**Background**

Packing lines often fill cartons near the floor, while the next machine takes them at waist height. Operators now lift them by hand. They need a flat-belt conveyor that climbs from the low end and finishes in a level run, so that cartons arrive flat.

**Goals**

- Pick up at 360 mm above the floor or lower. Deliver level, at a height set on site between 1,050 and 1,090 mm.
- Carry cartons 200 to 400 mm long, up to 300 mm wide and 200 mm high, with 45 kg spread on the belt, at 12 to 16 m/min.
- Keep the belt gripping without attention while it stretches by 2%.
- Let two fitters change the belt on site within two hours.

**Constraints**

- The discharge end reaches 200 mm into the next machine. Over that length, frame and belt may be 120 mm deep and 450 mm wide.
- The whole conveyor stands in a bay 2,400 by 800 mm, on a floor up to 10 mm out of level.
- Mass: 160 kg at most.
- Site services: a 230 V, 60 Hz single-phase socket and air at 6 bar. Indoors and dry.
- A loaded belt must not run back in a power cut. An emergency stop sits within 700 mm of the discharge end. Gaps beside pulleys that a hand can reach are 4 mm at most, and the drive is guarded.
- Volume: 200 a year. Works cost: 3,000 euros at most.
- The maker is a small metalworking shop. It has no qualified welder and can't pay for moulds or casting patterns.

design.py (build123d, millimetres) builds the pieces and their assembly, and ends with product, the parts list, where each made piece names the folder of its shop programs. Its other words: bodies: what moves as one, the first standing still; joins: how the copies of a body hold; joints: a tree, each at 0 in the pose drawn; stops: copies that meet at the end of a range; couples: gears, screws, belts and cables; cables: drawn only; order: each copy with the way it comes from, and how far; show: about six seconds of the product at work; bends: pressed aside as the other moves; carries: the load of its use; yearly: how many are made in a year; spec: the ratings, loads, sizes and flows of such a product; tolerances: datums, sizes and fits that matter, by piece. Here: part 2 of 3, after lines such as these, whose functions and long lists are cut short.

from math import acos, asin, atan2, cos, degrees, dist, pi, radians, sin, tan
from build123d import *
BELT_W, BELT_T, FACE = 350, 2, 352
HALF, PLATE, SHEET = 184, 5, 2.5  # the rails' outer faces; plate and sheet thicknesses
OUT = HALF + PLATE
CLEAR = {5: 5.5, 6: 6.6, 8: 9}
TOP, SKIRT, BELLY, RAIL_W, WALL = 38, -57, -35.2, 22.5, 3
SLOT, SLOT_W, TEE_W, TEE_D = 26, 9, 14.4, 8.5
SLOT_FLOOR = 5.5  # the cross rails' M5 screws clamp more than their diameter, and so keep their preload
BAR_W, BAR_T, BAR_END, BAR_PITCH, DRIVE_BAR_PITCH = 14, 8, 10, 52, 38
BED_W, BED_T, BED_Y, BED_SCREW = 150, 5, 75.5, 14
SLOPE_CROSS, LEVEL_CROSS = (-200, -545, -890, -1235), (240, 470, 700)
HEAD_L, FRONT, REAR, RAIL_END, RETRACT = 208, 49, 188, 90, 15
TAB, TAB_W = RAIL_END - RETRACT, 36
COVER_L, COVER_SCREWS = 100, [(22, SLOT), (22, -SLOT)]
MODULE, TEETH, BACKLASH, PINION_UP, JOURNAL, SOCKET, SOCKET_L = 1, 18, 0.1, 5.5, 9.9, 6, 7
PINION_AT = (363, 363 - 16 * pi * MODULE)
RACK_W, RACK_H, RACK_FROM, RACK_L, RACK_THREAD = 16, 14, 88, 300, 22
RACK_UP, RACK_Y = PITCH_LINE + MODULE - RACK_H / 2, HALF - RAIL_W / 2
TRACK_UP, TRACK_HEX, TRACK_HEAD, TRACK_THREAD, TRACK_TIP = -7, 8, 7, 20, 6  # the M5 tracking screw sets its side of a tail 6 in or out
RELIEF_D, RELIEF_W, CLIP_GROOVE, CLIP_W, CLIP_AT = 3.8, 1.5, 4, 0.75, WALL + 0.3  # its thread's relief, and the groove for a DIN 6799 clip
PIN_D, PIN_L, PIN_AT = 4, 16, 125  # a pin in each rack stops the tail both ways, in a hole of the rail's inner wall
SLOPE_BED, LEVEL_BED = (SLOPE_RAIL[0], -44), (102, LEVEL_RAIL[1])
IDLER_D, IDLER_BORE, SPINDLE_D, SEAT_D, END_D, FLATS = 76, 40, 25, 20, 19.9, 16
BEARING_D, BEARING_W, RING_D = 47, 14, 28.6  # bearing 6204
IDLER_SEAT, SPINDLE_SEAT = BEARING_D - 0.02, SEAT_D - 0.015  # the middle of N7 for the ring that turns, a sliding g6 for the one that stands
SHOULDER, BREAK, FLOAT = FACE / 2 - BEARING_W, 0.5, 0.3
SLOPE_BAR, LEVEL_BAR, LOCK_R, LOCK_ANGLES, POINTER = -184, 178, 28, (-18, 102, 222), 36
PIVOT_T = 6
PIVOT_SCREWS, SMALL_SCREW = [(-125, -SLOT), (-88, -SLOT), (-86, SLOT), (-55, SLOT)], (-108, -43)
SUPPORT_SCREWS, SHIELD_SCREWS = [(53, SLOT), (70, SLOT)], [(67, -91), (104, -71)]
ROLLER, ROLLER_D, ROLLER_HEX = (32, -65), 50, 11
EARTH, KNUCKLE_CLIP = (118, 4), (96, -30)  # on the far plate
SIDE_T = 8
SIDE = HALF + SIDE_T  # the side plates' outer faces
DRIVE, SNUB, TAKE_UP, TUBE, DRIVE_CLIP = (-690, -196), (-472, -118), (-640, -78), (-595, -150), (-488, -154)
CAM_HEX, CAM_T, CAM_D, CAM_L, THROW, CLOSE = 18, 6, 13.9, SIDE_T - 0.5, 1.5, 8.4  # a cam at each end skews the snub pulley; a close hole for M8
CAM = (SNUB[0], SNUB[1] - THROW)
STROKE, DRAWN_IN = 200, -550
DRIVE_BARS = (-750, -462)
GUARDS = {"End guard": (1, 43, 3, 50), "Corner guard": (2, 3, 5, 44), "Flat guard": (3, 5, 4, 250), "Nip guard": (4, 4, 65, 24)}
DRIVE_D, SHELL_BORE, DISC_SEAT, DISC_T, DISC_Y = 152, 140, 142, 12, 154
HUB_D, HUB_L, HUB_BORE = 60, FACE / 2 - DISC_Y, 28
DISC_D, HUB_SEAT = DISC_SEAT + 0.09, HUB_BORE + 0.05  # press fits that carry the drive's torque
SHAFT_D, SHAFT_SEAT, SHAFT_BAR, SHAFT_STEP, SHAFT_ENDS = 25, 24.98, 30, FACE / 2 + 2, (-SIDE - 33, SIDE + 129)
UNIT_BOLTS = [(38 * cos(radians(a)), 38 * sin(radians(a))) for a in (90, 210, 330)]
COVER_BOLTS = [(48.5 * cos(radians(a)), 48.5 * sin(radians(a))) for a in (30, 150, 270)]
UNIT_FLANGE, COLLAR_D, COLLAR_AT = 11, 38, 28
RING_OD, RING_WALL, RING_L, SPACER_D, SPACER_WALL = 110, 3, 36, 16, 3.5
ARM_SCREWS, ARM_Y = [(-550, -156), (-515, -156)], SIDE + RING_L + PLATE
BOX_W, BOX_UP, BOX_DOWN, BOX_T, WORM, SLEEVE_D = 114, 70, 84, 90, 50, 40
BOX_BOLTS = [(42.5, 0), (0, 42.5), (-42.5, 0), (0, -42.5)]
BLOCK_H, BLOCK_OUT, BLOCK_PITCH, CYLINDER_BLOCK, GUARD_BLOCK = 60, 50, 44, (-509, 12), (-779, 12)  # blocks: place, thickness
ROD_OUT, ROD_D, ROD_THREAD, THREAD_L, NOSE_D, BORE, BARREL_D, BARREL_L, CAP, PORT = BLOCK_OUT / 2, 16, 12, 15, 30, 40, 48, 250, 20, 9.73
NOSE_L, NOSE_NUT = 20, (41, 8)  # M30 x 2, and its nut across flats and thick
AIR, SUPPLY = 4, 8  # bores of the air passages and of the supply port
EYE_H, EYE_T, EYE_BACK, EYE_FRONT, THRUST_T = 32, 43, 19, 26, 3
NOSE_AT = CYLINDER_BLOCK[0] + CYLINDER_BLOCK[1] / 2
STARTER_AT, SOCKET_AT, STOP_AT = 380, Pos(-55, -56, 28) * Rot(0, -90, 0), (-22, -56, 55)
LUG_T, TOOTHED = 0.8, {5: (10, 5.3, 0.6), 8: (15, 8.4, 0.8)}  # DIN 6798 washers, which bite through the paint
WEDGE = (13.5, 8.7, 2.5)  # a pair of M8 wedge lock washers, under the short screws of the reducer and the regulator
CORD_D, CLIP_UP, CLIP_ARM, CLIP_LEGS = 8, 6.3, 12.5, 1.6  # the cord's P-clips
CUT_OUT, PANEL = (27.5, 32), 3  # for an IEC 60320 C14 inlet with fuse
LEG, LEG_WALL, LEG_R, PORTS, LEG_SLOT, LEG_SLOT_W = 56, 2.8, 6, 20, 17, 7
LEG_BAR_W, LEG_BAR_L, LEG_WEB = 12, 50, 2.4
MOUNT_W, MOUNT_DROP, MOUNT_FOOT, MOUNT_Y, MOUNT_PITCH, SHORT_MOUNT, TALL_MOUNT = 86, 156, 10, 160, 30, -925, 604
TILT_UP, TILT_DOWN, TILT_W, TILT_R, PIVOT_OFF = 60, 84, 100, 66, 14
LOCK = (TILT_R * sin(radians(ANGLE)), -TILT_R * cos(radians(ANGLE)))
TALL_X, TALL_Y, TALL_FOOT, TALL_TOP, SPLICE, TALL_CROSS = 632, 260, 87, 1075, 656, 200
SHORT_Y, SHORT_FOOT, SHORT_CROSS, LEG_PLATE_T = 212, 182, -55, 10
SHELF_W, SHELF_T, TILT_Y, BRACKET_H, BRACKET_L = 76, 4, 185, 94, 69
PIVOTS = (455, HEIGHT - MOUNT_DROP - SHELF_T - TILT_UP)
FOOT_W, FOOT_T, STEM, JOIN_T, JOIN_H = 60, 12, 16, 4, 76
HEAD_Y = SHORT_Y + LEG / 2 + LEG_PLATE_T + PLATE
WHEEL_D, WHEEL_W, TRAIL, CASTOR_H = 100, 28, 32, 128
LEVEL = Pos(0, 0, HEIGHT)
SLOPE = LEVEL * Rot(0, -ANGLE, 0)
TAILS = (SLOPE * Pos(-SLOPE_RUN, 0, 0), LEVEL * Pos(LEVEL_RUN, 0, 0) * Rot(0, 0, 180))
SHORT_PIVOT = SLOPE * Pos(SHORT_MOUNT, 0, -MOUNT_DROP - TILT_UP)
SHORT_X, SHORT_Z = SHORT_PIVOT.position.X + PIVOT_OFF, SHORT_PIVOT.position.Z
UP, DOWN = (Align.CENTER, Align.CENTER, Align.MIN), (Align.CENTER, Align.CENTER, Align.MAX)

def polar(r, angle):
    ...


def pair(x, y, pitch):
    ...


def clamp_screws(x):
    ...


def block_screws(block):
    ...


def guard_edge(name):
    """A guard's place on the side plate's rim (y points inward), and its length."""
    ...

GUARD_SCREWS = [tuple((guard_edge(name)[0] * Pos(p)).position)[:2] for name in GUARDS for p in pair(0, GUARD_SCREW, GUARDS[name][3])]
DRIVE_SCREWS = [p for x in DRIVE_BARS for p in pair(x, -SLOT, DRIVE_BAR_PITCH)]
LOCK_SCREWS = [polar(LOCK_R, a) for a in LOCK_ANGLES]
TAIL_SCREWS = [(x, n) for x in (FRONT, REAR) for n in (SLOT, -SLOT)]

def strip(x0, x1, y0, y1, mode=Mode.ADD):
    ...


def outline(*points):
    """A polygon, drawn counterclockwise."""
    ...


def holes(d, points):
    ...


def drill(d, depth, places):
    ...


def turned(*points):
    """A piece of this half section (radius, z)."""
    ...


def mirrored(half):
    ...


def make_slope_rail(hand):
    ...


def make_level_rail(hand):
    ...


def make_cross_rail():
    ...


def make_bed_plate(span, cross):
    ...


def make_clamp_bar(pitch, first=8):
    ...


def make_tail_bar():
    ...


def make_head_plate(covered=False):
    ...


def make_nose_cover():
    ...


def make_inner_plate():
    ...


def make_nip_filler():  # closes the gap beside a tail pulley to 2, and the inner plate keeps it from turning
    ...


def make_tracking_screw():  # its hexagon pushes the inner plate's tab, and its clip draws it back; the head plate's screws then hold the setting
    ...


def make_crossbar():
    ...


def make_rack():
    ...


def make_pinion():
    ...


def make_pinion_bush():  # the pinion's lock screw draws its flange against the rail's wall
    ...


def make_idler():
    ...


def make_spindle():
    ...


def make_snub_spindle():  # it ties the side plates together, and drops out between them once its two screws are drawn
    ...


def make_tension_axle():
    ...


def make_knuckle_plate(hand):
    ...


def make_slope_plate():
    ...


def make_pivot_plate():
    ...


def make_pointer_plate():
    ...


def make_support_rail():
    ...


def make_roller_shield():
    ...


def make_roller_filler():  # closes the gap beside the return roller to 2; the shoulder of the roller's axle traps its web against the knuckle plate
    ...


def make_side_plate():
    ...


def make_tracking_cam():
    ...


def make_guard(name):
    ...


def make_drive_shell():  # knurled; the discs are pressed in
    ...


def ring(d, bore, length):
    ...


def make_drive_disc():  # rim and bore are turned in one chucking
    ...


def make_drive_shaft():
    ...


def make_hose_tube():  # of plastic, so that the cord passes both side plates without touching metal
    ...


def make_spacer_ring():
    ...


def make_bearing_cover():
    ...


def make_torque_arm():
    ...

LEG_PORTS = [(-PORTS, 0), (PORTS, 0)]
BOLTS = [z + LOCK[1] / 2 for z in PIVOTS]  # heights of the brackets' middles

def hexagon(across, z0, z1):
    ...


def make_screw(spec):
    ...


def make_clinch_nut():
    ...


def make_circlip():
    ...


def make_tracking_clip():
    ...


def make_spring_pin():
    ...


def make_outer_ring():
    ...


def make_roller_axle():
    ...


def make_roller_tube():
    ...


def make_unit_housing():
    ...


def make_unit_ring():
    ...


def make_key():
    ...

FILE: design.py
def make_elbow():
    with BuildPart() as elbow:
        Cylinder(PORT / 2, 6, align=DOWN)
        add(hexagon(13, 0, 6))
        Cylinder(6, 27, align=UP)
        Cylinder(3.5, 31, align=UP)  # the hand vent's button; the non-return valve inside keeps the air in if a hose bursts
        with Locations(Pos(0, 0, 21) * Rot(0, -90, 0)):
            Cylinder(5.5, 20, align=UP)
        drill(AIR, 29, [(0, 0, 23)])
        for d, depth in (AIR, 22), (6, 16):  # passage, socket for the hose
            drill(d, depth, [Pos(-20, 0, 21) * Rot(0, -90, 0)])
    return elbow.part


def make_regulator():  # if the supply fails, its inlet valve keeps the air in, the belt tight and the load on the slope
    pitch = dist(*ARM_SCREWS)
    with BuildPart() as regulator:
        with BuildSketch():
            strip(-28, 28, -62, 11)
            holes(CLEAR[8], pair(0, 0, pitch))
        extrude(amount=2)
        with Locations((0, -42, 2)):
            Box(40, 40, 40, align=UP)
            add(turned((0, 40), (6, 40), (6, 46), (21, 46), (21, 68), (19, 68), (19, 66), (0, 66)))  # gauge
        with Locations(Pos(0, -62, 22) * Rot(90, 0, 0)):  # knob
            Cylinder(15, 40, align=UP)
        with Locations(Pos(-20, -42, 22) * Rot(0, -90, 0), *[Pos(20, -42, z) * Rot(0, 90, 0) for z in (15, 29)]):  # inlet, two outlets
            Cylinder(6, 18, align=UP)
        drill(SUPPLY, 40, [Pos(-38, -42, 22) * Rot(0, -90, 0)])
        drill(AIR, 40, [Pos(38, -42, z) * Rot(0, 90, 0) for z in (15, 29)])
        drill(12, 22, [(0, -42, 33)])
    return regulator.part


def make_starter():
    with BuildPart() as starter:
        with BuildSketch():
            strip(-40, 40, -20, 10)
            holes(CLEAR[8], pair(0, 0, BAR_PITCH))
        extrude(amount=PLATE)
        with BuildSketch():
            with Locations((0, -56)):
                RectangleRounded(110, 80, 6)
        extrude(amount=55)
        with Locations((28, -56, 55)):  # start
            Cylinder(11, 6, align=UP)
        with Locations(*[Pos(55, y, 30) * Rot(0, 90, 0) for y in (-80, -56)]):  # glands for the motor's cord and the earth wire
            Cylinder(8, 12, align=UP)
        with Locations(SOCKET_AT):
            Box(*CUT_OUT, PANEL, align=DOWN, mode=Mode.SUBTRACT)
            with Locations((0, 0, -PANEL)):
                Box(36, 40, 50, align=DOWN, mode=Mode.SUBTRACT)
    return starter.part


def make_stop_button():  # a mushroom head that latches when it is struck
    with BuildPart() as button:
        add(turned((0, 0), (15, 0), (15, 10), (9, 10), (9, 17), (20, 17), (20, 32), (0, 32)))
        fillet(button.edges().group_by(Axis.Z)[-1], 8)
    return button.part


def make_mains_socket():  # IEC 60320 C14 with a slow 6.3 A fuse
    w, h = CUT_OUT
    with BuildPart() as socket:
        Box(w - 0.4, h - 0.4, 24, align=DOWN)
        Box(31, 36, 3, align=UP)
        with Locations((0, 5, 3)):
            Box(24.6, 16.6, 16.5, align=DOWN, mode=Mode.SUBTRACT)
        with Locations((-7, 3, -14), (7, 3, -14), (0, 7, -14)):  # line, neutral, earth: pins and tabs
            Box(2, 4, 15.5, align=UP)
            Box(0.8, 6.3, 18, align=DOWN)
        with BuildSketch(Plane.XZ):  # snaps
            outline((w / 2 - 0.5, -PANEL - 7), (w / 2 + 1, -PANEL - 0.1), (w / 2 - 0.5, -PANEL - 0.1))
            mirror(about=Plane.YZ)
        extrude(amount=4, both=True)
    return socket.part


def make_earth_terminal():
    with BuildPart() as terminal:
        with BuildSketch():
            Circle(4.75)
            strip(0, 10, -2, 2)
            holes(5.3, [(0, 0)])
        extrude(amount=LUG_T)
        with Locations(Pos(7.3, 0, 2.1) * Rot(0, 90, 0)):
            Cylinder(2, 10.5, align=UP)
    return terminal.part


def make_foot():
    with BuildPart() as foot:
        add(turned((0, 0), (65, 0), (65, 4), (60, 7), (52, 5), (30, 8), (20, 16), (16, 26), (STEM / 2, 26), (STEM / 2, 130), (0, 130)))
        add(hexagon(24, 26, 38))
    return foot.part


def make_castor_stem():
    top = CASTOR_H
    with BuildPart() as stem:
        add(turned((0, top - 22), (10, top - 22), (10, top - 18), (6, top - 18), (6, top - 9), (27, top - 9), (25, top - 3), (18, top),
                   (STEM / 2, top), (STEM / 2, top + 80), (0, top + 80)))
        add(hexagon(24, top, top + 7))
    return stem.part


def make_castor_fork():
    r, top = WHEEL_D / 2, CASTOR_H - 9.1
    with BuildPart() as fork:
        with BuildSketch(Plane.XZ):
            outline((-TRAIL - 10, r - 10), (-TRAIL + 10, r - 10), (22, top - 22), (22, top), (-TRAIL - 4, top))
        extrude(amount=WHEEL_W / 2 + 5, both=True)
        Box(200, WHEEL_W + 5, top - 8.8, align=UP, mode=Mode.SUBTRACT)
        with Locations((0, 0, top)):
            Cylinder(28, 8.8, align=DOWN)
            Hole(6.05, 8.8)
        with Locations(Pos(-TRAIL, 0, r) * Rot(90, 0, 0)):  # axle bolt with its collars
            Cylinder(5, WHEEL_W + 18)
            with Locations((0, 0, -WHEEL_W / 2 - 3.7), (0, 0, WHEEL_W / 2 + 3.7)):
                Cylinder(8, 7)
    return fork.part


def make_castor_pedal():
    r, x, top = WHEEL_D / 2, -TRAIL - 4, CASTOR_H - 9.1
    with BuildPart() as pedal:
        with BuildSketch(Plane.XZ):
            outline((x, top), (x - 30, top + 2), (x - 44, top - 16), (x - 62, top - 24), (x - 64, top - 46), (x - 50, top - 46), (x - 24, top - 20), (x - 1.2, top - 15.8))
        extrude(amount=WHEEL_W / 2 + 10, both=True)
        with BuildSketch(Plane.XZ.offset(WHEEL_W / 2 + 5), Plane.XZ.offset(-WHEEL_W / 2 - 10)):  # cheeks
            outline((x + 6, top - 12), (x - 26, top - 12), (x - 32, r + 24), (x + 2, r + 28))
        extrude(amount=5)
    return pedal.part


def make_castor_wheel():
    r, half = WHEEL_D / 2, WHEEL_W / 2
    with BuildPart() as wheel:
        add(turned(*mirrored([(5.05, half), (14, half), (16, half - 5), (r - 17, half - 5), (r - 14, half - 1), (r, half - 1)])))
        fillet(wheel.edges().filter_by(GeomType.CIRCLE).group_by(SortBy.RADIUS)[-1], 7)
    return wheel.part


def on(frame, point):
    return frame * Pos(point[0], 0, point[1])


# The belt's way round: each pulley's place and radius, negative where the carrying face touches it
PULLEYS = {"lower pulley": (TAILS[0], IDLER_D / 2), "knuckle pulley": (LEVEL, IDLER_D / 2), "upper pulley": (TAILS[1], IDLER_D / 2),
           "return roller": (on(LEVEL, ROLLER), -ROLLER_D / 2), "snub pulley": (on(SLOPE, SNUB), -IDLER_D / 2),
           "drive": (on(SLOPE, DRIVE), DRIVE_D / 2), "tension pulley": (on(SLOPE, TAKE_UP), -IDLER_D / 2)}


def belt_line(lift):
    circles = [(Vector(place.position.X, place.position.Z), r + lift - BELT_T * (r < 0)) for place, r in PULLEYS.values()]
    spans = []
    for (a, ra), (b, rb) in zip(circles, circles[1:] + circles[:1]):
        normal = Vector(polar(1, 90 + degrees(atan2((b - a).Y, (b - a).X) + asin((rb - ra) / (b - a).length))))
        spans.append((a + normal * ra, b + normal * rb))
    with BuildLine() as line:
        for (a, b), (c, _) in zip(spans, spans[1:] + spans[:1]):
            Line(a, b)
            TangentArc(b, c, tangent=b - a)
    return line.wire()


def make_belt():
    with BuildPart() as belt:
        with BuildSketch(Plane.XZ):
            make_face(belt_line(BELT_T).edges())
            make_face(belt_line(0).edges(), mode=Mode.SUBTRACT)
        extrude(amount=BELT_W / 2, both=True)
    return belt.part


# Places

ACROSS, FLOOR = Rot(90, 0, 0), Location()
FAR = Rot(0, 0, 180) * ACROSS


def facing(frames, y, points=((0, 0),), way=1):
    """On both sides, z outward (or inward)."""
    return [f * Pos(x, s * y, n) * Rot(-90 * s * way, 0, 0) for f in frames for x, n in points for s in (-1, 1)]


def flat(frames, y, t=PLATE):
    """A flat plate on both sides, its inner face at y."""
    return [f * Pos(0, at, 0) * ACROSS for f in frames for at in (-y, y + t)]


def both(frames, place):
    """On the near side, and turned round on the far side."""
    return [f * Rot(0, 0, turn) * place for f in frames for turn in (0, 180)]


def each(frames, *places):
    return [f * p for f in frames for p in places]


IDLERS = ["lower pulley", "upper pulley", "knuckle pulley", "snub pulley", "tension pulley"]
IDLER_AT = [PULLEYS[name][0] for name in IDLERS]
SECTIONS = [(SLOPE, x) for x in SLOPE_CROSS] + [(LEVEL, x) for x in LEVEL_CROSS]
CROSS_AT = [f * Pos(x, 0, 0) for f, x in SECTIONS]
PINIONS = [on(f, (x, PINION_UP)) for f, x in zip(TAILS, PINION_AT)]
PINION_AXES = [PINIONS[0] * ACROSS, PINIONS[1] * FAR]  # the key goes in on the near side, the lock screw on the far side
LOCKS = each(PINION_AXES, Pos(0, 0, -HALF) * Rot(180, 0, 0))
CAMS = both([on(SLOPE, CAM)], Pos(0, -SIDE, 0) * ACROSS)
SHAFT, AXLE = on(SLOPE, DRIVE), on(SLOPE, TAKE_UP)
GEARBOX = SHAFT * Pos(0, -ARM_Y, 0) * ACROSS
CYLINDERS = [SLOPE * Pos(NOSE_AT, s * (SIDE + ROD_OUT), TAKE_UP[1]) * Rot(0, -90, 0) * Rot(0, 0, 180) for s in (-1, 1)]
EYES = [AXLE * Pos(0, s * (SIDE + ROD_OUT), 0) * ACROSS for s in (-1, 1)]
UNITS = [SHAFT * Pos(0, -SIDE, 0) * ACROSS, SHAFT * Pos(0, SIDE, 0) * FAR]
MOUNTS = [SLOPE * Pos(SHORT_MOUNT, 0, 0), LEVEL * Pos(TALL_MOUNT, 0, 0)]
TALL, SHORT = Pos(TALL_X, 0, 0), Pos(SHORT_X, 0, 0)

TILTS = [Pos(TALL_X - PIVOT_OFF, 0, z) for z in PIVOTS]
UPRIGHT = Pos(SHORT_PIVOT.position)
FEET = both([TALL], Pos(0, -TALL_Y, TALL_FOOT)) + both([SHORT], Pos(0, -SHORT_Y, SHORT_FOOT))
CASTORS = [SHORT * Pos(0, -SHORT_Y, 0), SHORT * Pos(0, SHORT_Y, 0) * Rot(0, 0, 57)]
WHEELS = each(CASTORS, Pos(-TRAIL, 0, WHEEL_D / 2) * ACROSS)
RAIL_AT = Pos(0, -HALF, 0) * Plane.YZ.location
TILTED = Rot(0, -90, 0) * Rot(-90, 0, 0)  # x up, z inward from the near side
UNDER, LEG_OUT = Rot(180, 0, 0), TALL_Y + LEG / 2
FOOT_HOLES = [Pos(x, y, 0) for x in (-MOUNT_PITCH / 2, MOUNT_PITCH / 2) for y in (-MOUNT_Y, MOUNT_Y)]

SLOT_WASHERS = [each([f], *each(FOOT_HOLES, turn)) for f, turn in  # they bridge the slots under the stands' M6 heads and nuts
                [(MOUNTS[0] * Pos(0, 0, -MOUNT_DROP - PLATE), UNDER), *[(Pos(TALL_MOUNT, 0, z + TILT_UP - PLATE), UNDER) for z in PIVOTS],
                 (Pos(TALL_MOUNT, 0, PIVOTS[0] + TILT_UP + SHELF_T), FLOOR)]]
TILT_AT = facing(TILTS, TILT_Y - PLATE, [(0, 0), LOCK], -1) + facing([UPRIGHT], HEAD_Y, [(0, 0), LOCK])
SHORT_JOINED = [(PIVOT_OFF, SHORT_CROSS + s * PORTS) for s in (-1, 1)]
JOINED = [(0, z + s * PORTS) for z in (TALL_CROSS, SPLICE) for s in (-1, 1)]
REGULATOR = SLOPE * Pos((ARM_SCREWS[0][0] + ARM_SCREWS[1][0]) / 2, SIDE, ARM_SCREWS[0][1]) * FAR
EARTH_AT = on(LEVEL, EARTH) * Pos(0, OUT, 0) * FAR * Rot(0, 0, 180)
CORD_CLIPS = [on(SLOPE, DRIVE_CLIP) * Pos(0, SIDE, 0) * FAR * Rot(0, 0, -90), on(LEVEL, KNUCKLE_CLIP) * Pos(0, OUT, 0) * FAR * Rot(0, 0, 90)]
STARTER = LEVEL * Pos(STARTER_AT, HALF, SLOT) * FAR
TRACKERS = each(TAILS, *[Pos(TAB, s * RACK_Y, TRACK_UP) * Rot(0, 90, 0) for s in (-1, 1)])
WEDGES = facing([SHAFT], ARM_Y - PLATE, BOX_BOLTS, -1)[::2], facing([SLOPE], SIDE + 2, ARM_SCREWS)[1::2]  # at the reducer, at the regulator
BRACKET_SCREWS = [p for z in BOLTS for p in pair(0, z, 2 * LEG_SLOT)]
WASHER = 1.6

AT = {
    "Slope rail near": [SLOPE * RAIL_AT], "Slope rail far": [SLOPE * Rot(0, 0, 180) * RAIL_AT],
    "Level rail near": [LEVEL * RAIL_AT], "Level rail far": [LEVEL * Rot(0, 0, 180) * RAIL_AT],
    "Cross rail": each(CROSS_AT, ACROSS),
    "Cross rail screw": facing(CROSS_AT, HALF - RAIL_W + SLOT_FLOOR, [(0, SLOT), (0, -SLOT)]),
    "Slope bed plate": each([SLOPE], Pos(0, BED_Y, TOP), Pos(0, -BED_Y, TOP)),
    "Level bed plate": each([LEVEL], Pos(0, BED_Y, TOP), Pos(0, -BED_Y, TOP)),
    "Bed screw": each(CROSS_AT, Pos(BED_SCREW, BED_Y, TOP), Pos(BED_SCREW, -BED_Y, TOP)),
    "Clamp bar": facing([SLOPE], HALF - WALL, [(SHORT_MOUNT, -SLOT), (SLOPE_BAR, SLOT), (SLOPE_BAR, -SLOT)])
    + facing([LEVEL], HALF - WALL, [(TALL_MOUNT, -SLOT), (LEVEL_BAR, SLOT), (LEVEL_BAR, -SLOT)]) + [STARTER * Pos(0, 0, -WALL)],
    "Drive clamp bar": facing([SLOPE], HALF - WALL, [(x, -SLOT) for x in DRIVE_BARS]),
    "Tail bar": facing(TAILS, HALF - WALL, [((FRONT + REAR) / 2, n) for n in (SLOT, -SLOT)]),
    "Lower head plate": flat(TAILS[:1], HALF), "Upper head plate": flat(TAILS[1:], HALF), "Nose cover": flat(TAILS[1:], OUT),
    "Inner plate": facing(TAILS, HALF, way=-1), "Crossbar": each(TAILS, ACROSS),
    "Head plate screw": facing(TAILS, OUT, TAIL_SCREWS[2:]),
    "Lower crossbar screw": facing(TAILS[:1], OUT, TAIL_SCREWS[:2]), "Upper crossbar screw": facing(TAILS[1:], OUT + PLATE, TAIL_SCREWS[:2]),
    "Nose cover screw": facing(TAILS[1:], OUT + PLATE, COVER_SCREWS),
    "Rack": each(TAILS, Pos(0, -RACK_Y, 0), Pos(0, RACK_Y, 0)), "Pinion": each(PINION_AXES, Rot(0, 0, 90)), "Pinion bush": facing(PINIONS, HALF - WALL),
    "Pinion lock washer": LOCKS, "Pinion lock screw": each(LOCKS, Pos(0, 0, WASHER)),
    "Rack pin": each(facing(TAILS, HALF - RAIL_W, [(PIN_AT, TRACK_UP)], -1), Rot(0, 0, 90)),
    "Tracking screw": TRACKERS, "Tracking clip": each(TRACKERS, Pos(0, 0, -CLIP_AT - CLIP_W)), "Nip filler": flat(TAILS, HALF - PIVOT_T, PIVOT_T),
    "Idler": each(IDLER_AT, ACROSS), "Spindle": each(IDLER_AT[:3], ACROSS), "Snub spindle": [IDLER_AT[3] * ACROSS], "Tension axle": [AXLE * ACROSS],
    "Tracking cam": CAMS, "Snub screw": each(CAMS, Pos(0, THROW, CAM_T)),
    "Bearing inner ring": facing(IDLER_AT, SHOULDER), "Bearing outer ring": facing(IDLER_AT, SHOULDER), "Circlip": facing(IDLER_AT, FACE / 2 + 0.05),
    "Knuckle plate near": flat([LEVEL], HALF)[:1], "Knuckle plate far": flat([LEVEL], HALF)[1:],
    "Slope plate": flat([SLOPE], HALF), "Pivot plate": flat([SLOPE], HALF - PIVOT_T, PIVOT_T), "Pointer plate": flat([SLOPE], OUT),
    "Slope clamp screw": facing([SLOPE], OUT, clamp_screws(SLOPE_BAR)), "Level clamp screw": facing([LEVEL], OUT, clamp_screws(LEVEL_BAR)),
    "Pivot plate screw": facing([SLOPE], OUT, PIVOT_SCREWS), "Small pivot plate screw": facing([SLOPE], OUT, [SMALL_SCREW]),
    "Knuckle lock screw": facing([SLOPE], OUT + PLATE, LOCK_SCREWS),
    "Support rail": [LEVEL * ACROSS], "Support rail screw": facing([LEVEL], OUT, SUPPORT_SCREWS),
    "Roller shield": [LEVEL * ACROSS], "Shield screw": facing([LEVEL], OUT, SHIELD_SCREWS),
    "Roller axle": [on(LEVEL, ROLLER) * ACROSS], "Roller tube": [on(LEVEL, ROLLER) * ACROSS],
    "Roller filler": facing([on(LEVEL, ROLLER)], HALF, way=-1),
    "Side plate": flat([SLOPE], HALF, SIDE_T), "Drive hanger screw": facing([SLOPE], SIDE, DRIVE_SCREWS),
    **{name: [SLOPE * ACROSS * guard_edge(name)[0] * Rot(-90, 0, 0) * Rot(0, 0, 90)] for name in GUARDS},
    "Guard screw": facing([SLOPE], SIDE, GUARD_SCREWS), "Guard nut": facing([SLOPE], HALF - SHEET, GUARD_SCREWS, -1),
    "Drive shell": [SHAFT * ACROSS], "Drive disc": facing([SHAFT], DISC_Y), "Drive shaft": [SHAFT * ACROSS], "Key": [SHAFT * ACROSS],
    "Flange bearing housing": UNITS, "Flange bearing ring": UNITS,
    "Collar screw": each(UNITS, Pos(SHAFT_D / 2 + 6, 0, COLLAR_AT) * Rot(0, 90, 0)),
    "Flange bearing screw": facing([SHAFT], SIDE + UNIT_FLANGE, UNIT_BOLTS),
    "Spacer ring": UNITS, "Bearing cover": [UNITS[1] * Pos(0, 0, RING_L)],
    "Bearing cover screw": each(UNITS[1:], *[Pos(*p, RING_L + PLATE) for p in COVER_BOLTS]),
    "Hose tube": [on(SLOPE, TUBE) * ACROSS],
    "Torque arm": flat([SLOPE], SIDE + RING_L)[:1], "Arm spacer": facing([SLOPE], SIDE, ARM_SCREWS)[::2],
    "Arm toothed washer": facing([SLOPE], ARM_Y, ARM_SCREWS)[::2], "Arm screw": facing([SLOPE], ARM_Y + TOOTHED[8][2], ARM_SCREWS)[::2],
    "Wedge lock washer": WEDGES[0] + WEDGES[1], "Reducer screw": each(WEDGES[0], Pos(0, 0, WEDGE[2])),
    "Reducer": [GEARBOX], "Reducer sleeve": [GEARBOX], "Motor": [GEARBOX], "Reducer cover": [GEARBOX * Pos(0, 0, BOX_T)],
    "Reducer cover screw": each([GEARBOX], *[Pos(*p, BOX_T + 4) for p in BOX_BOLTS]),
    "Cylinder block": facing([SLOPE], SIDE, [(CYLINDER_BLOCK[0], TAKE_UP[1])]), "Guard block": facing([SLOPE], SIDE, [(GUARD_BLOCK[0], TAKE_UP[1])]),
    "Rod guard": [p * Rot(0, 0, -90) for p in facing([SLOPE], SIDE + BLOCK_OUT + SHEET, [(0, TAKE_UP[1])], -1)],
    "Block screw": facing([SLOPE], SIDE + BLOCK_OUT + SHEET, block_screws(CYLINDER_BLOCK) + block_screws(GUARD_BLOCK)),
    "Cylinder": CYLINDERS, "Cylinder rod": each(CYLINDERS, Pos(0, 0, DRAWN_IN - TAKE_UP[0])),
    "Cylinder nut": each(CYLINDERS, Pos(0, 0, CYLINDER_BLOCK[1])), "Thrust washer": facing([AXLE], SIDE + ROD_OUT - EYE_T / 2, way=-1),
    "Air elbow": each(CYLINDERS, Pos(BARREL_D / 2, 0, -CAP / 2) * Rot(0, 90, 0)),
    "Rod end block": EYES, "Axle set screw": each(EYES, Pos(-SEAT_D / 2 - 6, 0, 0) * Rot(0, -90, 0)),
    "Regulator": [REGULATOR], "Regulator screw": each(WEDGES[1], Pos(0, 0, WEDGE[2])),
    "Motor starter": [STARTER], "Stop button": [STARTER * Pos(STOP_AT)], "Mains socket": [STARTER * SOCKET_AT],
    "Earth toothed washer": [EARTH_AT], "Earth terminal": [EARTH_AT * Pos(0, 0, TOOTHED[5][2])], "Earth screw": [EARTH_AT * Pos(0, 0, LUG_T + TOOTHED[5][2])],
    "Starter screw": facing([LEVEL], OUT, pair(STARTER_AT, SLOT, BAR_PITCH))[1::2],
    "Cord clip": CORD_CLIPS, "Cord clip screw": each(CORD_CLIPS, Pos(0, 0, CLIP_LEGS)),
    "Belt": [FLOOR],
    "Stand mount": both(MOUNTS, RAIL_AT), "Mount screw": facing(MOUNTS, OUT, pair(0, -SLOT, BAR_PITCH)),
    "Slot washer": sum(SLOT_WASHERS, []),
    **{name: each(washers, Pos(0, 0, WASHER)) for name, washers in zip(("Stand head screw", "Lower shelf screw", "Upper shelf screw", "Shelf nut"), SLOT_WASHERS)},
    "Shelf": each(TILTS, Pos(0, 0, TILT_UP)),
    "Tilt plate": both(TILTS, Pos(0, -TILT_Y, 0) * TILTED), "Stand head": both([SHORT_PIVOT], Pos(0, -HEAD_Y, 0) * TILTED),
    "Tilt washer": TILT_AT, "Tilt screw": each(TILT_AT[:8], Pos(0, 0, WASHER)), "Stand pivot screw": each(TILT_AT[8:], Pos(0, 0, WASHER)),
    "Tilt nut": facing(TILTS, TILT_Y + PLATE, [(0, 0), LOCK]),
    "Leg bracket": [Plane((TALL_X - LEG / 2 - PLATE, 0, z), (0, s, 0), (1, 0, 0)).location for z in BOLTS for s in (-1, 1)],
    "Washer plate": facing([TALL], LEG_OUT + PLATE, [(0, z) for z in BOLTS]),
    "Bracket bolt": facing([TALL], LEG_OUT + PLATE + JOIN_T, BRACKET_SCREWS), "Leg clamp bar": facing([TALL], LEG_OUT - LEG_WALL, BRACKET_SCREWS),
    "Crush sleeve": facing([TALL], LEG_OUT - LEG + LEG_WALL, JOINED[:2]) + facing([UPRIGHT], SHORT_Y - LEG / 2 + LEG_WALL, SHORT_JOINED),
    "Lower leg": both([TALL], Pos(0, -TALL_Y, 0)), "Upper leg": both([TALL], Pos(0, -TALL_Y, 0)), "Short leg": both([SHORT], Pos(0, -SHORT_Y, 0)),
    "Tall cross member": [TALL * Pos(0, 0, TALL_CROSS) * ACROSS * Rot(0, 0, 90)],
    "Short cross member": [SHORT * Pos(0, 0, SHORT_Z + SHORT_CROSS) * ACROSS * Rot(0, 0, 90)],
    "Joining plate": facing([TALL], LEG_OUT, [(0, TALL_CROSS), (0, SPLICE)]), "Splice bar": facing([TALL], LEG_OUT - LEG_WALL, [(0, SPLICE)]),
    "Cross member screw": facing([TALL], LEG_OUT + JOIN_T, JOINED[:2]), "Splice screw": facing([TALL], LEG_OUT + JOIN_T, JOINED[2:]),
    "Leg plate near": [UPRIGHT * Pos(0, -SHORT_Y - LEG / 2, 0) * ACROSS], "Leg plate far": [UPRIGHT * Pos(0, SHORT_Y + LEG / 2, 0) * ACROSS],
    "Leg plate screw": facing([UPRIGHT], HEAD_Y - PLATE, SHORT_JOINED),
    "Leg cap": both([TALL], Pos(0, -TALL_Y, TALL_TOP)),
    "Cap screw": each(both([TALL], Pos(0, -TALL_Y, TALL_TOP + PLATE)), *[Pos(p) for p in LEG_PORTS]),
    "Foot plate": each(FEET, Pos(0, 0, FOOT_T) * UNDER), "Foot plate screw": each(FEET, *[Pos(p) * UNDER for p in LEG_PORTS]),
    "Foot nut": each(FEET, UNDER), "Levelling foot": both([TALL], Pos(0, -TALL_Y, 0)),
    "Castor stem": CASTORS, "Castor fork": CASTORS, "Castor pedal": CASTORS, "Castor wheel": WHEELS,
}

SCREWS = {  # class 8.8, and all but those on lock washers or loosened for a setting go in with thread lock
    "ISO4762 M5x8": ["Earth screw", "Cord clip screw"], "ISO4762 M5x10": ["Nose cover screw", "Small pivot plate screw"], "ISO4762 M5x14": ["Guard screw"],
    "ISO4762 M5x16": ["Cross rail screw", "Shield screw"], "ISO4762 M6x12": ["Pivot plate screw"],
    "ISO4762 M6x16": ["Support rail screw", "Stand head screw", "Pinion lock screw"], "ISO4762 M6x20": ["Lower shelf screw", "Upper shelf screw", "Splice screw", "Bracket bolt"],
    "ISO4762 M6x50": ["Bearing cover screw"], "ISO4762 M6x60": ["Block screw"], "ISO4762 M6x80": ["Cross member screw"], "ISO4762 M8x12": ["Regulator screw"],
    "ISO4762 M8x16": ["Head plate screw", "Slope clamp screw", "Level clamp screw", "Reducer cover screw", "Starter screw", "Mount screw",
                      "Stand pivot screw", "Knuckle lock screw"],  # at 22 N m on unpainted plates the six lock screws hold 700 N m; weight and load give 266
    "ISO4762 M8x20": ["Drive hanger screw", "Flange bearing screw", "Reducer screw", "Tilt screw"],
    "ISO4762 M8x30": ["Lower crossbar screw", "Snub screw"], "ISO4762 M8x35": ["Upper crossbar screw"], "ISO4762 M8x50": ["Arm screw"],
    "ISO10642 M5x12": ["Bed screw"], "ISO10642 M6x16": ["Cap screw"], "ISO10642 M6x25": ["Foot plate screw"], "ISO10642 M6x80": ["Leg plate screw"],
    "ISO4026 M6x6": ["Collar screw", "Axle set screw"],
}
SPEC = {name: spec for spec, names in SCREWS.items() for name in names}


def copies(name, piece=None):
    piece = make_screw(SPEC[name]) if piece is None else piece
    return [place * piece for place in AT[name]]


# The product

PLACE = {f"{name}-{k + 1}": place for name, places in AT.items() for k, place in enumerate(places)}


def of(*names, part=0, parts=1):
    """The copies of these pieces, or one of their equal shares."""
    return [f"{name}-{k + 1}" for name in names for k in range(len(AT[name])) if k * parts // len(AT[name]) == part]


def half(k, *names):
    return of(*names, part=k, parts=2)


def side(s, names):
    return [name for name in names if PLACE[name].position.Y * s > 0]


def way(place, axis):
    return [round(v, 6) + 0 for v in (place * Pos(axis)).position - place.position]


def put(names, direction=(0, 0, 1), travel=100):
    return [{"put": list(names), "from": list(direction), "travel": travel}]


def fit(names, axis=(0, 0, 1), travel=100):
    """Each copy comes along one of its own axes."""
    ways = {}
    for name in names:
        ways.setdefault(tuple(way(PLACE[name], axis)), []).append(name)
    return [step for direction, same in ways.items() for step in put(same, direction, travel)]


def beside(names, travel=100):
    """Each copy comes from its own side of the frame."""
    return [step for s in (-1, 1) if side(s, names) for step in put(side(s, names), (0, s, 0), travel)]


def group(name, steps, direction, travel):
    return [{"group": name, "steps": steps}] + put(["@" + name], direction, travel)


NEAR_SIDE, FAR_SIDE, ABOVE, BELOW = (0, -1, 0), (0, 1, 0), (0, 0, 1), (0, 0, -1)
DOWNHILL, UNDER_SLOPE = way(SLOPE, (-1, 0, 0)), way(SLOPE, BELOW)
SHAFTS = of("Spindle", "Snub spindle", "Tension axle")


def idler(k, direction=FAR_SIDE):
    inner, outer, clips = (of(name, part=k, parts=5) for name in ("Bearing inner ring", "Bearing outer ring", "Circlip"))
    steps = put([SHAFTS[k]]) + put(of("Idler", part=k, parts=5), FAR_SIDE, 420) + beside(inner + outer) + beside(clips)
    return group(IDLERS[k], steps, direction, 450)


def frame(k, name, cross, bars):
    racks, inside, outward = of("Rack", part=k, parts=2), of("Pinion bush", "Rack pin", part=k, parts=2), way(TAILS[k], (-1, 0, 0))
    rails = {s: put([f"{name} rail {word}-1"]) + put(side(s, racks), outward, 350) + put(side(s, inside), (0, -s, 0)) for s, word in ((-1, "near"), (1, "far"))}
    screws = {piece: [c for j in cross for c in of(piece, part=j, parts=len(SECTIONS))] for piece in ("Cross rail", "Cross rail screw", "Bed screw")}
    return (rails[-1] + put([f"Pinion-{k + 1}"], FAR_SIDE) + put(screws["Cross rail"], FAR_SIDE) + group(name + " far side", rails[1], FAR_SIDE, 100)
            + fit(screws["Cross rail screw"]) + fit(of(name + " bed plate")) + fit(screws["Bed screw"]) + fit([f"Pinion lock washer-{k + 1}"]) + fit([f"Pinion lock screw-{k + 1}"])
            + [step for row in bars for step in put(row, [-v for v in outward], 1300)] + put(of("Tail bar", part=k, parts=2), outward, 200))


def tail(k, name):
    outward, steps = way(TAILS[k], (-1, 0, 0)), []
    plates, screws = of(name + " head plate"), of("Head plate screw", part=k, parts=2)
    for s in -1, 1:
        inner, screw, clip = (side(s, of(piece, part=k, parts=2)) for piece in ("Inner plate", "Tracking screw", "Tracking clip"))
        steps += group(f"{name} tracker {s}", put(inner) + fit(screw) + fit(clip, (-1, 0, 0), 15), outward, 100)
    fillers = of("Nip filler", part=k, parts=2)
    return (steps + put([f"Crossbar-{k + 1}"], outward) + beside(side(-1, plates)) + fit(side(-1, screws)) + put(side(-1, fillers), outward) + idler(k)
            + beside(side(1, fillers)) + beside(side(1, plates)) + fit(side(1, screws))
            + (beside(of("Nose cover")) + fit(of("Nose cover screw")) if k else []) + fit(of(name + " crossbar screw")))


def slope_cheek(s):
    steps = put(side(s, of("Pivot plate"))) + beside(side(s, of("Slope plate"))) + fit(side(s, of("Pivot plate screw", "Small pivot plate screw")))
    return group(f"cheek {s}", steps, (0, s, 0), 100) + fit(side(s, of("Slope clamp screw")))


def level_cheek(s, word):
    return beside(of("Knuckle plate " + word)) + beside(side(s, of("Pointer plate"))) + fit(side(s, of("Knuckle lock screw")))

def tensioner(s):
    steps = put(side(s, of("Cylinder", "Cylinder rod")))
    for name in "Cylinder block", "Cylinder nut", "Rod end block":
        steps += put(side(s, of(name)), DOWNHILL, 200)
    steps += fit(side(s, of("Air elbow")))
    return group(f"tensioner {s}", steps, (0, s, 0), 100)

def guard(k, name):
    return group(name, put(of(name)) + fit(of("Guard nut", part=k, parts=len(GUARDS)), travel=20), way(AT[name][0], BELOW), 40)


def feet(k, parts):
    return put(of("Foot plate", part=k, parts=2), BELOW) + fit(of("Foot plate screw", part=k, parts=2)) + put(of("Foot nut", part=k, parts=2), BELOW) + parts


def deck(k):
    """A pair of brackets on the tall legs, with their tilt plates and shelf."""
    mine = lambda *names: half(k, *names)
    return (put(mine("Leg bracket"), (-1, 0, 0)) + beside(mine("Washer plate")) + fit(mine("Bracket bolt"))
            + put(mine("Tilt plate"), (1, 0, 0), 150) + put(mine("Tilt nut"), (1, 0, 0)) + fit(of("Tilt washer", part=k, parts=3)) + fit(mine("Tilt screw"))
            + put(mine("Shelf"), (1, 0, 0), 150))


def slot_washers(k):
    return of("Slot washer", part=k, parts=len(SLOT_WASHERS))


CASTOR_PARTS = ("Castor stem", "Castor fork", "Castor pedal", "Castor wheel")
BARS = of("Clamp bar")
DRUM = put(of("Drive shaft")) + put(["Drive disc-1"], NEAR_SIDE, 200) + put(of("Drive shell"), FAR_SIDE, 450) + put(["Drive disc-2"], FAR_SIDE)
DRIVE_MODULE = (put(["Side plate-1"]) + group("drive pulley", DRUM, FAR_SIDE, 200) + put(of("Hose tube"), FAR_SIDE) + put(["Side plate-2"], FAR_SIDE)
                + beside(of("Flange bearing housing", "Flange bearing ring"), 150) + fit(of("Flange bearing screw")) + fit(of("Collar screw"), travel=20))
GEARMOTOR = put(of("Reducer", "Reducer sleeve", "Motor")) + put(of("Torque arm"), FAR_SIDE) + fit(of("Wedge lock washer")[:4]) + fit(of("Reducer screw"))
TALL_STAND = (put(of("Tall cross member")) + beside(of("Lower leg")) + beside(of("Crush sleeve", parts=2))
              + beside(of("Joining plate", parts=2)) + fit(of("Cross member screw"))
              + put(of("Splice bar"), ABOVE, 150) + beside(of("Joining plate", part=1, parts=2)) + fit(of("Splice screw", parts=2))
              + put(of("Upper leg"), ABOVE, 150) + fit(of("Splice screw", part=1, parts=2))
              + [step for k in (0, 1) for step in put(of("Leg clamp bar", part=k, parts=2), ABOVE, 700)] + put(of("Leg cap")) + fit(of("Cap screw"))
              + feet(0, put(of("Levelling foot"), BELOW)) + deck(0)
              + fit(slot_washers(1)) + fit(of("Lower shelf screw")) + fit(slot_washers(3)) + fit(of("Shelf nut")) + deck(1))
SHORT_STAND = (put(of("Short cross member")) + beside(of("Short leg")) + beside(of("Crush sleeve", part=1, parts=2))
               + beside(of("Leg plate near", "Leg plate far")) + fit(of("Leg plate screw"))
               + feet(1, [step for k in (0, 1) for step in put(of(*CASTOR_PARTS, part=k, parts=2), BELOW)])
               + beside(of("Stand head"), 150) + fit(of("Tilt washer", part=2, parts=3)) + fit(of("Stand pivot screw")))
ORDER = (frame(0, "Slope", range(4), [BARS[:2], of("Drive clamp bar", parts=2), of("Drive clamp bar", part=1, parts=2), BARS[2:6]])
         + slope_cheek(-1) + idler(2) + slope_cheek(1) + level_cheek(-1, "near") + put(of("Support rail"), FAR_SIDE, 400)
         + group("return roller", put(of("Roller axle", "Roller tube")) + beside(of("Roller filler")), FAR_SIDE, 400) + level_cheek(1, "far") + fit(of("Support rail screw"))
         + group("level frame", frame(1, "Level", range(4, 7), [BARS[6:8], BARS[12:], BARS[8:12]]), (1, 0, 0), 150) + fit(of("Level clamp screw"))
         + tail(0, "Lower") + tail(1, "Upper")
         + group("drive module", DRIVE_MODULE, UNDER_SLOPE, 150) + fit(of("Drive hanger screw"))
         # The endless belt goes on over the far side, with the return roller sprung out; all else that crosses it follows, and comes off again to change it
         + [{"put": of("Belt"), "in_place": "threaded"}] + idler(4, DOWNHILL) + idler(3, UNDER_SLOPE) + fit(of("Tracking cam")) + fit(of("Snub screw"))
         + put(of("Roller shield"), BELOW) + fit(of("Shield screw"))
         + [step for k, name in enumerate(GUARDS) for step in guard(k, name)] + fit(of("Guard screw"))
         + beside(of("Thrust washer")) + tensioner(-1) + tensioner(1) + fit(of("Axle set screw"), travel=20) + beside(of("Guard block")) + beside(of("Rod guard")) + fit(of("Block screw"))
         + fit(of("Spacer ring"), travel=150) + fit(of("Bearing cover")) + fit(of("Bearing cover screw")) + fit(of("Key"), (1, 0, 0), 20) + fit(of("Arm spacer"))
         + group("gearmotor", GEARMOTOR, NEAR_SIDE, 150) + fit(of("Arm toothed washer")) + fit(of("Arm screw")) + fit(of("Reducer cover")) + fit(of("Reducer cover screw"))
         + put(of("Regulator"), FAR_SIDE) + put(of("Motor starter", "Stop button"), FAR_SIDE) + fit(of("Mains socket"), travel=50) + fit(of("Earth toothed washer"))
         + fit(of("Wedge lock washer")[4:]) + fit(of("Earth terminal", "Cord clip")) + fit(of("Regulator screw", "Starter screw", "Earth screw", "Cord clip screw"))
         + beside(of("Stand mount")) + fit(of("Mount screw")) + group("short stand", SHORT_STAND, UNDER_SLOPE, 100)
         + fit(slot_washers(0), travel=25) + fit(of("Stand head screw"), travel=25)
         + group("tall stand", TALL_STAND, BELOW, 250) + fit(slot_washers(2)) + fit(of("Upper shelf screw")))


def still(k):
    return [SHAFTS[k]] + of("Bearing inner ring", "Circlip", part=k, parts=5)


def tail_body(k, *own):
    return of(*own) + still(k) + of("Tail bar", "Inner plate", "Crossbar", "Head plate screw", "Nip filler", "Rack", "Rack pin", "Tracking screw", "Tracking clip", part=k, parts=2)


def deck_body(k):
    return half(k, "Leg bracket", "Washer plate", "Bracket bolt", "Leg clamp bar", "Tilt screw", "Tilt nut") + of("Tilt washer", part=k, parts=3)


def hinge(name, parent, place, axis=(0, 1, 0), **more):
    return {"name": name, "type": "hinge", "on": parent, "moves": name, "at": list(place.position), "axis": way(place, axis), **more}


def slide(name, parent, place, low, high, axis=(1, 0, 0), **more):
    return {**hinge(name, parent, place, axis), "type": "slide", "range": [low, high], **more}


def lead(d, finish, *points):
    """A hose or cord through points (along, y, square) of the slope and the level section."""
    at = [((LEVEL if p[0] > 0 else SLOPE) * Pos(p)).position for p in points]
    return {"d": d, "finish": finish, "through": [["knuckle" if points[k][0] > 0 else "frame", list(p), list((at[min(k + 1, len(at) - 1)] - at[max(k - 1, 0)]).normalized())] for k, p in enumerate(at)]}


def air(inlet, outlet):
    return {"of": "air", "bar": 4.1, "in": list(inlet.position), "out": list(outlet.position), "bore": 2}


def made(material, finish, *names):
    return {name: {"folder": name.lower().replace(" ", "_"), "material": material, "finish": finish} for name in names}


def unit(bought, **pieces):
    return {name.replace("_", " "): {"bought": bought, "material": material, "finish": finish, "grams": grams} for name, (material, finish, grams) in pieces.items()}


def thread(male, d, pitch, start, end):
    return {"male": male, "d": d, "pitch": pitch, "from": list(start), "to": list(end)}


STEEL, EXTRUDED = "mild steel S235", "aluminium 6063-T6"
PIECES = {
    **made(EXTRUDED, "aluminium", "Slope rail near", "Slope rail far", "Level rail near", "Level rail far", "Cross rail", "Slope bed plate", "Level bed plate",
           "Crossbar", "Support rail", "Roller shield", "Stand mount", "Lower leg", "Upper leg", "Short leg", "Tall cross member", "Short cross member"),
    **made("aluminium 6061-T6", "aluminium", "Idler", "Roller filler", "Cylinder block", "Guard block", "Splice bar", "Leg cap"),
    **made("aluminium 6061-T6", "#c0281e paint", "Rod end block"),
    **made("acetal (POM)", "black plastic", "Hose tube"),
    **made("brass C360", "brass", "Pinion bush"),
    **made(STEEL, "black paint", "Lower head plate", "Upper head plate", "Nose cover", "Inner plate", "Nip filler", "Slope plate", "Side plate", *GUARDS, "Rod guard",
           "Spacer ring", "Arm spacer", "Bearing cover", "Tilt plate", "Stand head", "Leg bracket", "Leg plate near", "Leg plate far", "Foot plate"),
    **made(STEEL, "blackened steel", "Knuckle plate near", "Knuckle plate far", "Pivot plate", "Pointer plate", "Torque arm"),  # black zinc: it doesn't creep under a screw, and conducts
    **made(STEEL, "dark grey paint", "Joining plate"),
    **made(STEEL, "zinc steel", "Clamp bar", "Drive clamp bar", "Tail bar", "Leg clamp bar", "Shelf", "Washer plate", "Crush sleeve"),
    **made("free-cutting steel 11SMnPb30", "zinc steel", "Tracking screw", "Tracking cam"),
    **made("steel C45", "zinc steel", "Rack", "Pinion", "Spindle", "Snub spindle", "Tension axle"),
    **made("structural steel S355", "zinc steel", "Drive shell", "Drive disc", "Drive shaft"),
    **{name: {"bought": spec, "finish": "zinc steel"} for name, spec in SPEC.items()},
    **{name + " nut": {"bought": f"ISO4032 M{d}"} for name, d in (("Shelf", 6), ("Tilt", 8), ("Foot", STEM))},
    "Guard nut": {"bought": "CLINCH M5"}, "Tilt washer": {"bought": "ISO7089 M8"}, "Slot washer": {"bought": "ISO7089 M6"},
    "Thrust washer": {"bought": "NYLON M20"}, "Tracking clip": {"bought": "DIN6799 4"},
    "Bearing inner ring": {"bought": "BEARING 6204"}, "Bearing outer ring": {"bought": "BEARING 6204"},
    **unit("shaft circlip DIN 471 20 x 1.2, groove 19 x 1.3", Circlip=("spring steel", "blackened steel", 1.3)),
    **unit("slotted spring pin ISO 8752 4 x 16, heavy duty, 11.24 kN", Rack_pin=("spring steel", "blackened steel", 1)),
    **unit("large or penny washer ISO7093 M6, 18 x 1.6, zinc steel", Pinion_lock_washer=("mild steel", "zinc steel", 2.8)),
    **unit("moulded nylon P-clip for an 8 mm cord, 12 wide, M5", Cord_clip=("PA6", "black plastic", 1.3)),
    **unit("cylinder nose nut M30 x 2, 41 across flats, 8 thick", Cylinder_nut=("mild steel", "zinc steel", 47)),
    **unit("round-ended shaft key 8 x 7 x 50", Key=("steel C45", "bright steel", 21)),
    **unit(f"endless antistatic conveyor belt {BELT_W} x {BELT_T}, {belt_line(BELT_T / 2).length:.0f} long, soft urethane on polyester, grip 0.9 or more on cartons",
           Belt=("TPU", "#77797b rubber", 4100)),
    **unit("conveyor roller 50 x 356, sprung 11 hexagon axle", Roller_axle=("mild steel", "zinc steel", 330), Roller_tube=("mild steel", "zinc steel", 700)),
    **unit("three-bolt flanged bearing unit, shaft 25", Flange_bearing_housing=("cast iron", "grey paint", 330), Flange_bearing_ring=("bearing steel 100Cr6", "bright steel", 120)),
    **unit("hollow-shaft worm gearmotor 230 V 370 W, 56C, 60:1, 29 rpm, 77 N m, bore 25, with spring-applied 4 N m motor brake", Reducer=("aluminium A380", "#2e2f31 paint", 3600),
           Reducer_sleeve=("steel C45", "bright steel", 900), Motor=("mild steel", "#b9bbbd paint", 13000)),
    **unit("shaft cover for the worm reducer, four holes on 85", Reducer_cover=("PA6", "#2e2f31 plastic", 45)),
    **unit(f"round air cylinder {BORE} x {STROKE}, 433 N in at 4.1 bar", Cylinder=("stainless steel 304", "stainless steel", 620), Cylinder_rod=("stainless steel 304", "chrome", 420)),
    **unit("push-in elbow G1/8, 6 mm tube, 10 bar, with non-return valve towards the cylinder and hand vent", Air_elbow=("brass", "nickel", 25)),
    **unit("self-relieving air regulator 0.5 to 8 bar with gauge, bracket, push-in fittings and non-return inlet", Regulator=("zinc", "black paint", 260)),
    **unit("enclosed manual motor starter 230 V 4 A: start, latching emergency stop, overload trip and no-volt release",
           Motor_starter=("PC V0", "grey plastic", 380), Stop_button=("PA6", "red plastic", 28)),
    **unit("IEC appliance inlet C14, 10 A, with fuse, snap-in, 3 mm panel", Mains_socket=("PA6", "black plastic", 17)),
    **unit("uninsulated crimp lug M5 for a 1.5 mm2 earth wire", Earth_terminal=("copper, tinned", "tin", 0.9)),
    **unit("toothed lock washer DIN 6798 A M5", Earth_toothed_washer=("spring steel", "zinc steel", 0.3)),
    **unit("toothed lock washer DIN 6798 A M8", Arm_toothed_washer=("spring steel", "zinc steel", 0.7)),
    **unit("wedge lock washer pair DIN 25201 M8, 8.7 x 13.5 x 2.5", Wedge_lock_washer=("spring steel", "zinc steel", 1.5)),
    **unit("levelling foot M16 x 90, steel base 130", Levelling_foot=("mild steel", "chrome", 620)),
    **unit("swivel castor 100 x 28 with brake, stem M16 x 70, 100 kg", Castor_stem=("mild steel", "zinc steel", 170), Castor_fork=("mild steel", "zinc steel", 240),
           Castor_pedal=("PA6", "black plastic", 40), Castor_wheel=("PP", "#b4b4b4 plastic", 160)),
}
PIECES["Circlip"]["flexible"] = True
PORT_THREAD = (PORT, 0.907)  # G1/8
for name, threads in {
    "Reducer": [thread(False, 8, 1.25, (*p, z), (*p, abs(z - 15))) for p in BOX_BOLTS for z in (0, BOX_T)],
    "Flange bearing ring": [thread(False, 6, 1, (COLLAR_D / 2, 0, COLLAR_AT), (SHAFT_D / 2, 0, COLLAR_AT))],
    "Cylinder": [thread(True, NOSE_D, 2, (0, 0, 0), (0, 0, NOSE_L)), thread(False, *PORT_THREAD, (BARREL_D / 2, 0, -CAP / 2), (BARREL_D / 2 - 9, 0, -CAP / 2))],
    "Cylinder rod": [thread(True, ROD_THREAD, 1.25, (0, 0, NOSE_AT - DRAWN_IN - EYE_FRONT), (0, 0, NOSE_AT - DRAWN_IN - EYE_FRONT + THREAD_L))],
    "Cylinder nut": [thread(False, NOSE_D, 2, (0, 0, 0), (0, 0, NOSE_NUT[1]))],
    "Tracking screw": [thread(True, 5, 0.8, (0, 0, TRACK_HEAD + RELIEF_W), (0, 0, TRACK_HEAD + TRACK_THREAD))],
    "Rack": [thread(False, 5, 0.8, (RACK_FROM, 0, TRACK_UP), (RACK_FROM + RACK_THREAD, 0, TRACK_UP))],
    "Air elbow": [thread(True, *PORT_THREAD, (0, 0, 0), (0, 0, -6))],
    "Levelling foot": [thread(True, STEM, 2, (0, 0, 38), (0, 0, 130))],
    "Castor stem": [thread(True, STEM, 2, (0, 0, CASTOR_H + 7), (0, 0, CASTOR_H + 80))],
}.items():
    PIECES[name]["threads"] = threads

RELEASED, SPENT = DRAWN_IN - STROKE - TAKE_UP[0], DRAWN_IN - TAKE_UP[0]  # a new belt holds the pulley at 0; as it stretches, the air draws the pulley on
CLAMPED = {"lower": ["Lower head plate-1", "Slope rail near-1"], "upper": ["Upper head plate-1", "Level rail far-1"]}
LOCKED = {"lower": ["Pinion lock washer-1", "Slope rail far-1"], "upper": ["Pinion lock washer-2", "Level rail far-1"]}  # 16 N m against the belt's 8
RAISED, LOWERED = BOLTS[1] + LEG_BAR_L / 2 - TALL_TOP, BOLTS[1] - BRACKET_H / 2 - SPLICE - JOIN_H / 2  # the tall legs slide in their upper brackets
PRESS_SEATS = {  # band, diameter and place of each face that a press fit holds by
    "Idler": [("JS7", IDLER_SEAT, s * (SHOULDER + BEARING_W / 2)) for s in (-1, 1)],
    "Drive shell": [("JS7", DISC_SEAT, s * (DISC_Y + DISC_T / 2)) for s in (-1, 1)],
    "Drive disc": [("js7", DISC_D, DISC_T / 2), ("JS7", HUB_BORE, HUB_L / 2)],
    "Drive shaft": [("js7", HUB_SEAT, s * (DISC_Y + HUB_L / 2)) for s in (-1, 1)],
}
BASE = ("frame", "knuckle")
PER_DEGREE = pi * MODULE * TEETH / 360
ELBOW = (NOSE_AT + CAP / 2 - 20, SIDE + ROD_OUT, TAKE_UP[1] - BARREL_D / 2 - 21)
OUTLET = tuple((SLOPE.inverse() * REGULATOR * Pos(38, -42, 0)).position)


if __name__ == "__main__":
    assembly = Compound(children=[
        *copies("Slope rail near", make_slope_rail(1)),  # Slope rail near
        *copies("Slope rail far", make_slope_rail(-1)),  # Slope rail far
        *copies("Level rail near", make_level_rail(1)),  # Level rail near
        *copies("Level rail far", make_level_rail(-1)),  # Level rail far
        *copies("Cross rail", make_cross_rail()),  # Cross rail
        *copies("Cross rail screw"),  # Cross rail screw
        *copies("Slope bed plate", make_bed_plate(SLOPE_BED, SLOPE_CROSS)),  # Slope bed plate
        *copies("Level bed plate", make_bed_plate(LEVEL_BED, LEVEL_CROSS)),  # Level bed plate
        *copies("Bed screw"),  # Bed screw
        *copies("Clamp bar", make_clamp_bar(BAR_PITCH)),  # Clamp bar
        *copies("Drive clamp bar", make_clamp_bar(DRIVE_BAR_PITCH)),  # Drive clamp bar
        *copies("Tail bar", make_tail_bar()),  # Tail bar
        *copies("Lower head plate", make_head_plate()),  # Lower head plate
        *copies("Upper head plate", make_head_plate(covered=True)),  # Upper head plate
        *copies("Nose cover", make_nose_cover()),  # Nose cover
        *copies("Inner plate", make_inner_plate()),  # Inner plate
        *copies("Crossbar", make_crossbar()),  # Crossbar
        *copies("Head plate screw"),  # Head plate screw
        *copies("Lower crossbar screw"),  # Lower crossbar screw
        *copies("Upper crossbar screw"),  # Upper crossbar screw
        *copies("Nose cover screw"),  # Nose cover screw
        *copies("Rack", make_rack()),  # Rack
        *copies("Pinion", make_pinion()),  # Pinion
        *copies("Pinion bush", make_pinion_bush()),  # Pinion bush
        *copies("Pinion lock washer", ring(18, 6.4, WASHER)),  # Pinion lock washer
        *copies("Pinion lock screw"),  # Pinion lock screw
        *copies("Rack pin", make_spring_pin()),  # Rack pin
        *copies("Tracking screw", make_tracking_screw()),  # Tracking screw
        *copies("Tracking clip", make_tracking_clip()),  # Tracking clip
        *copies("Nip filler", make_nip_filler()),  # Nip filler
        *copies("Idler", make_idler()),  # Idler
        *copies("Spindle", make_spindle()),  # Spindle
        *copies("Snub spindle", make_snub_spindle()),  # Snub spindle
        *copies("Tracking cam", make_tracking_cam()),  # Tracking cam
        *copies("Snub screw"),  # Snub screw
        *copies("Tension axle", make_tension_axle()),  # Tension axle
        *copies("Bearing inner ring", ring(RING_D, SEAT_D, BEARING_W)),  # Bearing inner ring
        *copies("Bearing outer ring", make_outer_ring()),  # Bearing outer ring
        *copies("Circlip", make_circlip()),  # Circlip
        *copies("Knuckle plate near", make_knuckle_plate(1)),  # Knuckle plate near
        *copies("Knuckle plate far", make_knuckle_plate(-1)),  # Knuckle plate far
        *copies("Slope plate", make_slope_plate()),  # Slope plate
        *copies("Pivot plate", make_pivot_plate()),  # Pivot plate
        *copies("Pointer plate", make_pointer_plate()),  # Pointer plate
        *copies("Slope clamp screw"),  # Slope clamp screw
        *copies("Level clamp screw"),  # Level clamp screw
        *copies("Pivot plate screw"),  # Pivot plate screw
        *copies("Small pivot plate screw"),  # Small pivot plate screw
        *copies("Knuckle lock screw"),  # Knuckle lock screw
        *copies("Support rail", make_support_rail()),  # Support rail
        *copies("Support rail screw"),  # Support rail screw
        *copies("Roller shield", make_roller_shield()),  # Roller shield
        *copies("Shield screw"),  # Shield screw
        *copies("Roller axle", make_roller_axle()),  # Roller axle
        *copies("Roller tube", make_roller_tube()),  # Roller tube
        *copies("Roller filler", make_roller_filler()),  # Roller filler
        *copies("Side plate", make_side_plate()),  # Side plate
        *copies("Drive hanger screw"),  # Drive hanger screw
        *copies("End guard", make_guard("End guard")),  # End guard
        *copies("Corner guard", make_guard("Corner guard")),  # Corner guard
        *copies("Flat guard", make_guard("Flat guard")),  # Flat guard
        *copies("Nip guard", make_guard("Nip guard")),  # Nip guard
        *copies("Guard screw"),  # Guard screw
        *copies("Guard nut", make_clinch_nut()),  # Guard nut
        *copies("Drive shell", make_drive_shell()),  # Drive shell
        *copies("Drive disc", make_drive_disc()),  # Drive disc
        *copies("Drive shaft", make_drive_shaft()),  # Drive shaft
        *copies("Key", make_key()),  # Key
        *copies("Flange bearing housing", make_unit_housing()),  # Flange bearing housing
        *copies("Flange bearing ring", make_unit_ring()),  # Flange bearing ring
        *copies("Collar screw"),  # Collar screw
        *copies("Flange bearing screw"),  # Flange bearing screw
        *copies("Spacer ring", make_spacer_ring()),  # Spacer ring
        *copies("Bearing cover", make_bearing_cover()),  # Bearing cover
        *copies("Bearing cover screw"),  # Bearing cover screw
        *copies("Hose tube", make_hose_tube()),  # Hose tube
        *copies("Torque arm", make_torque_arm()),  # Torque arm
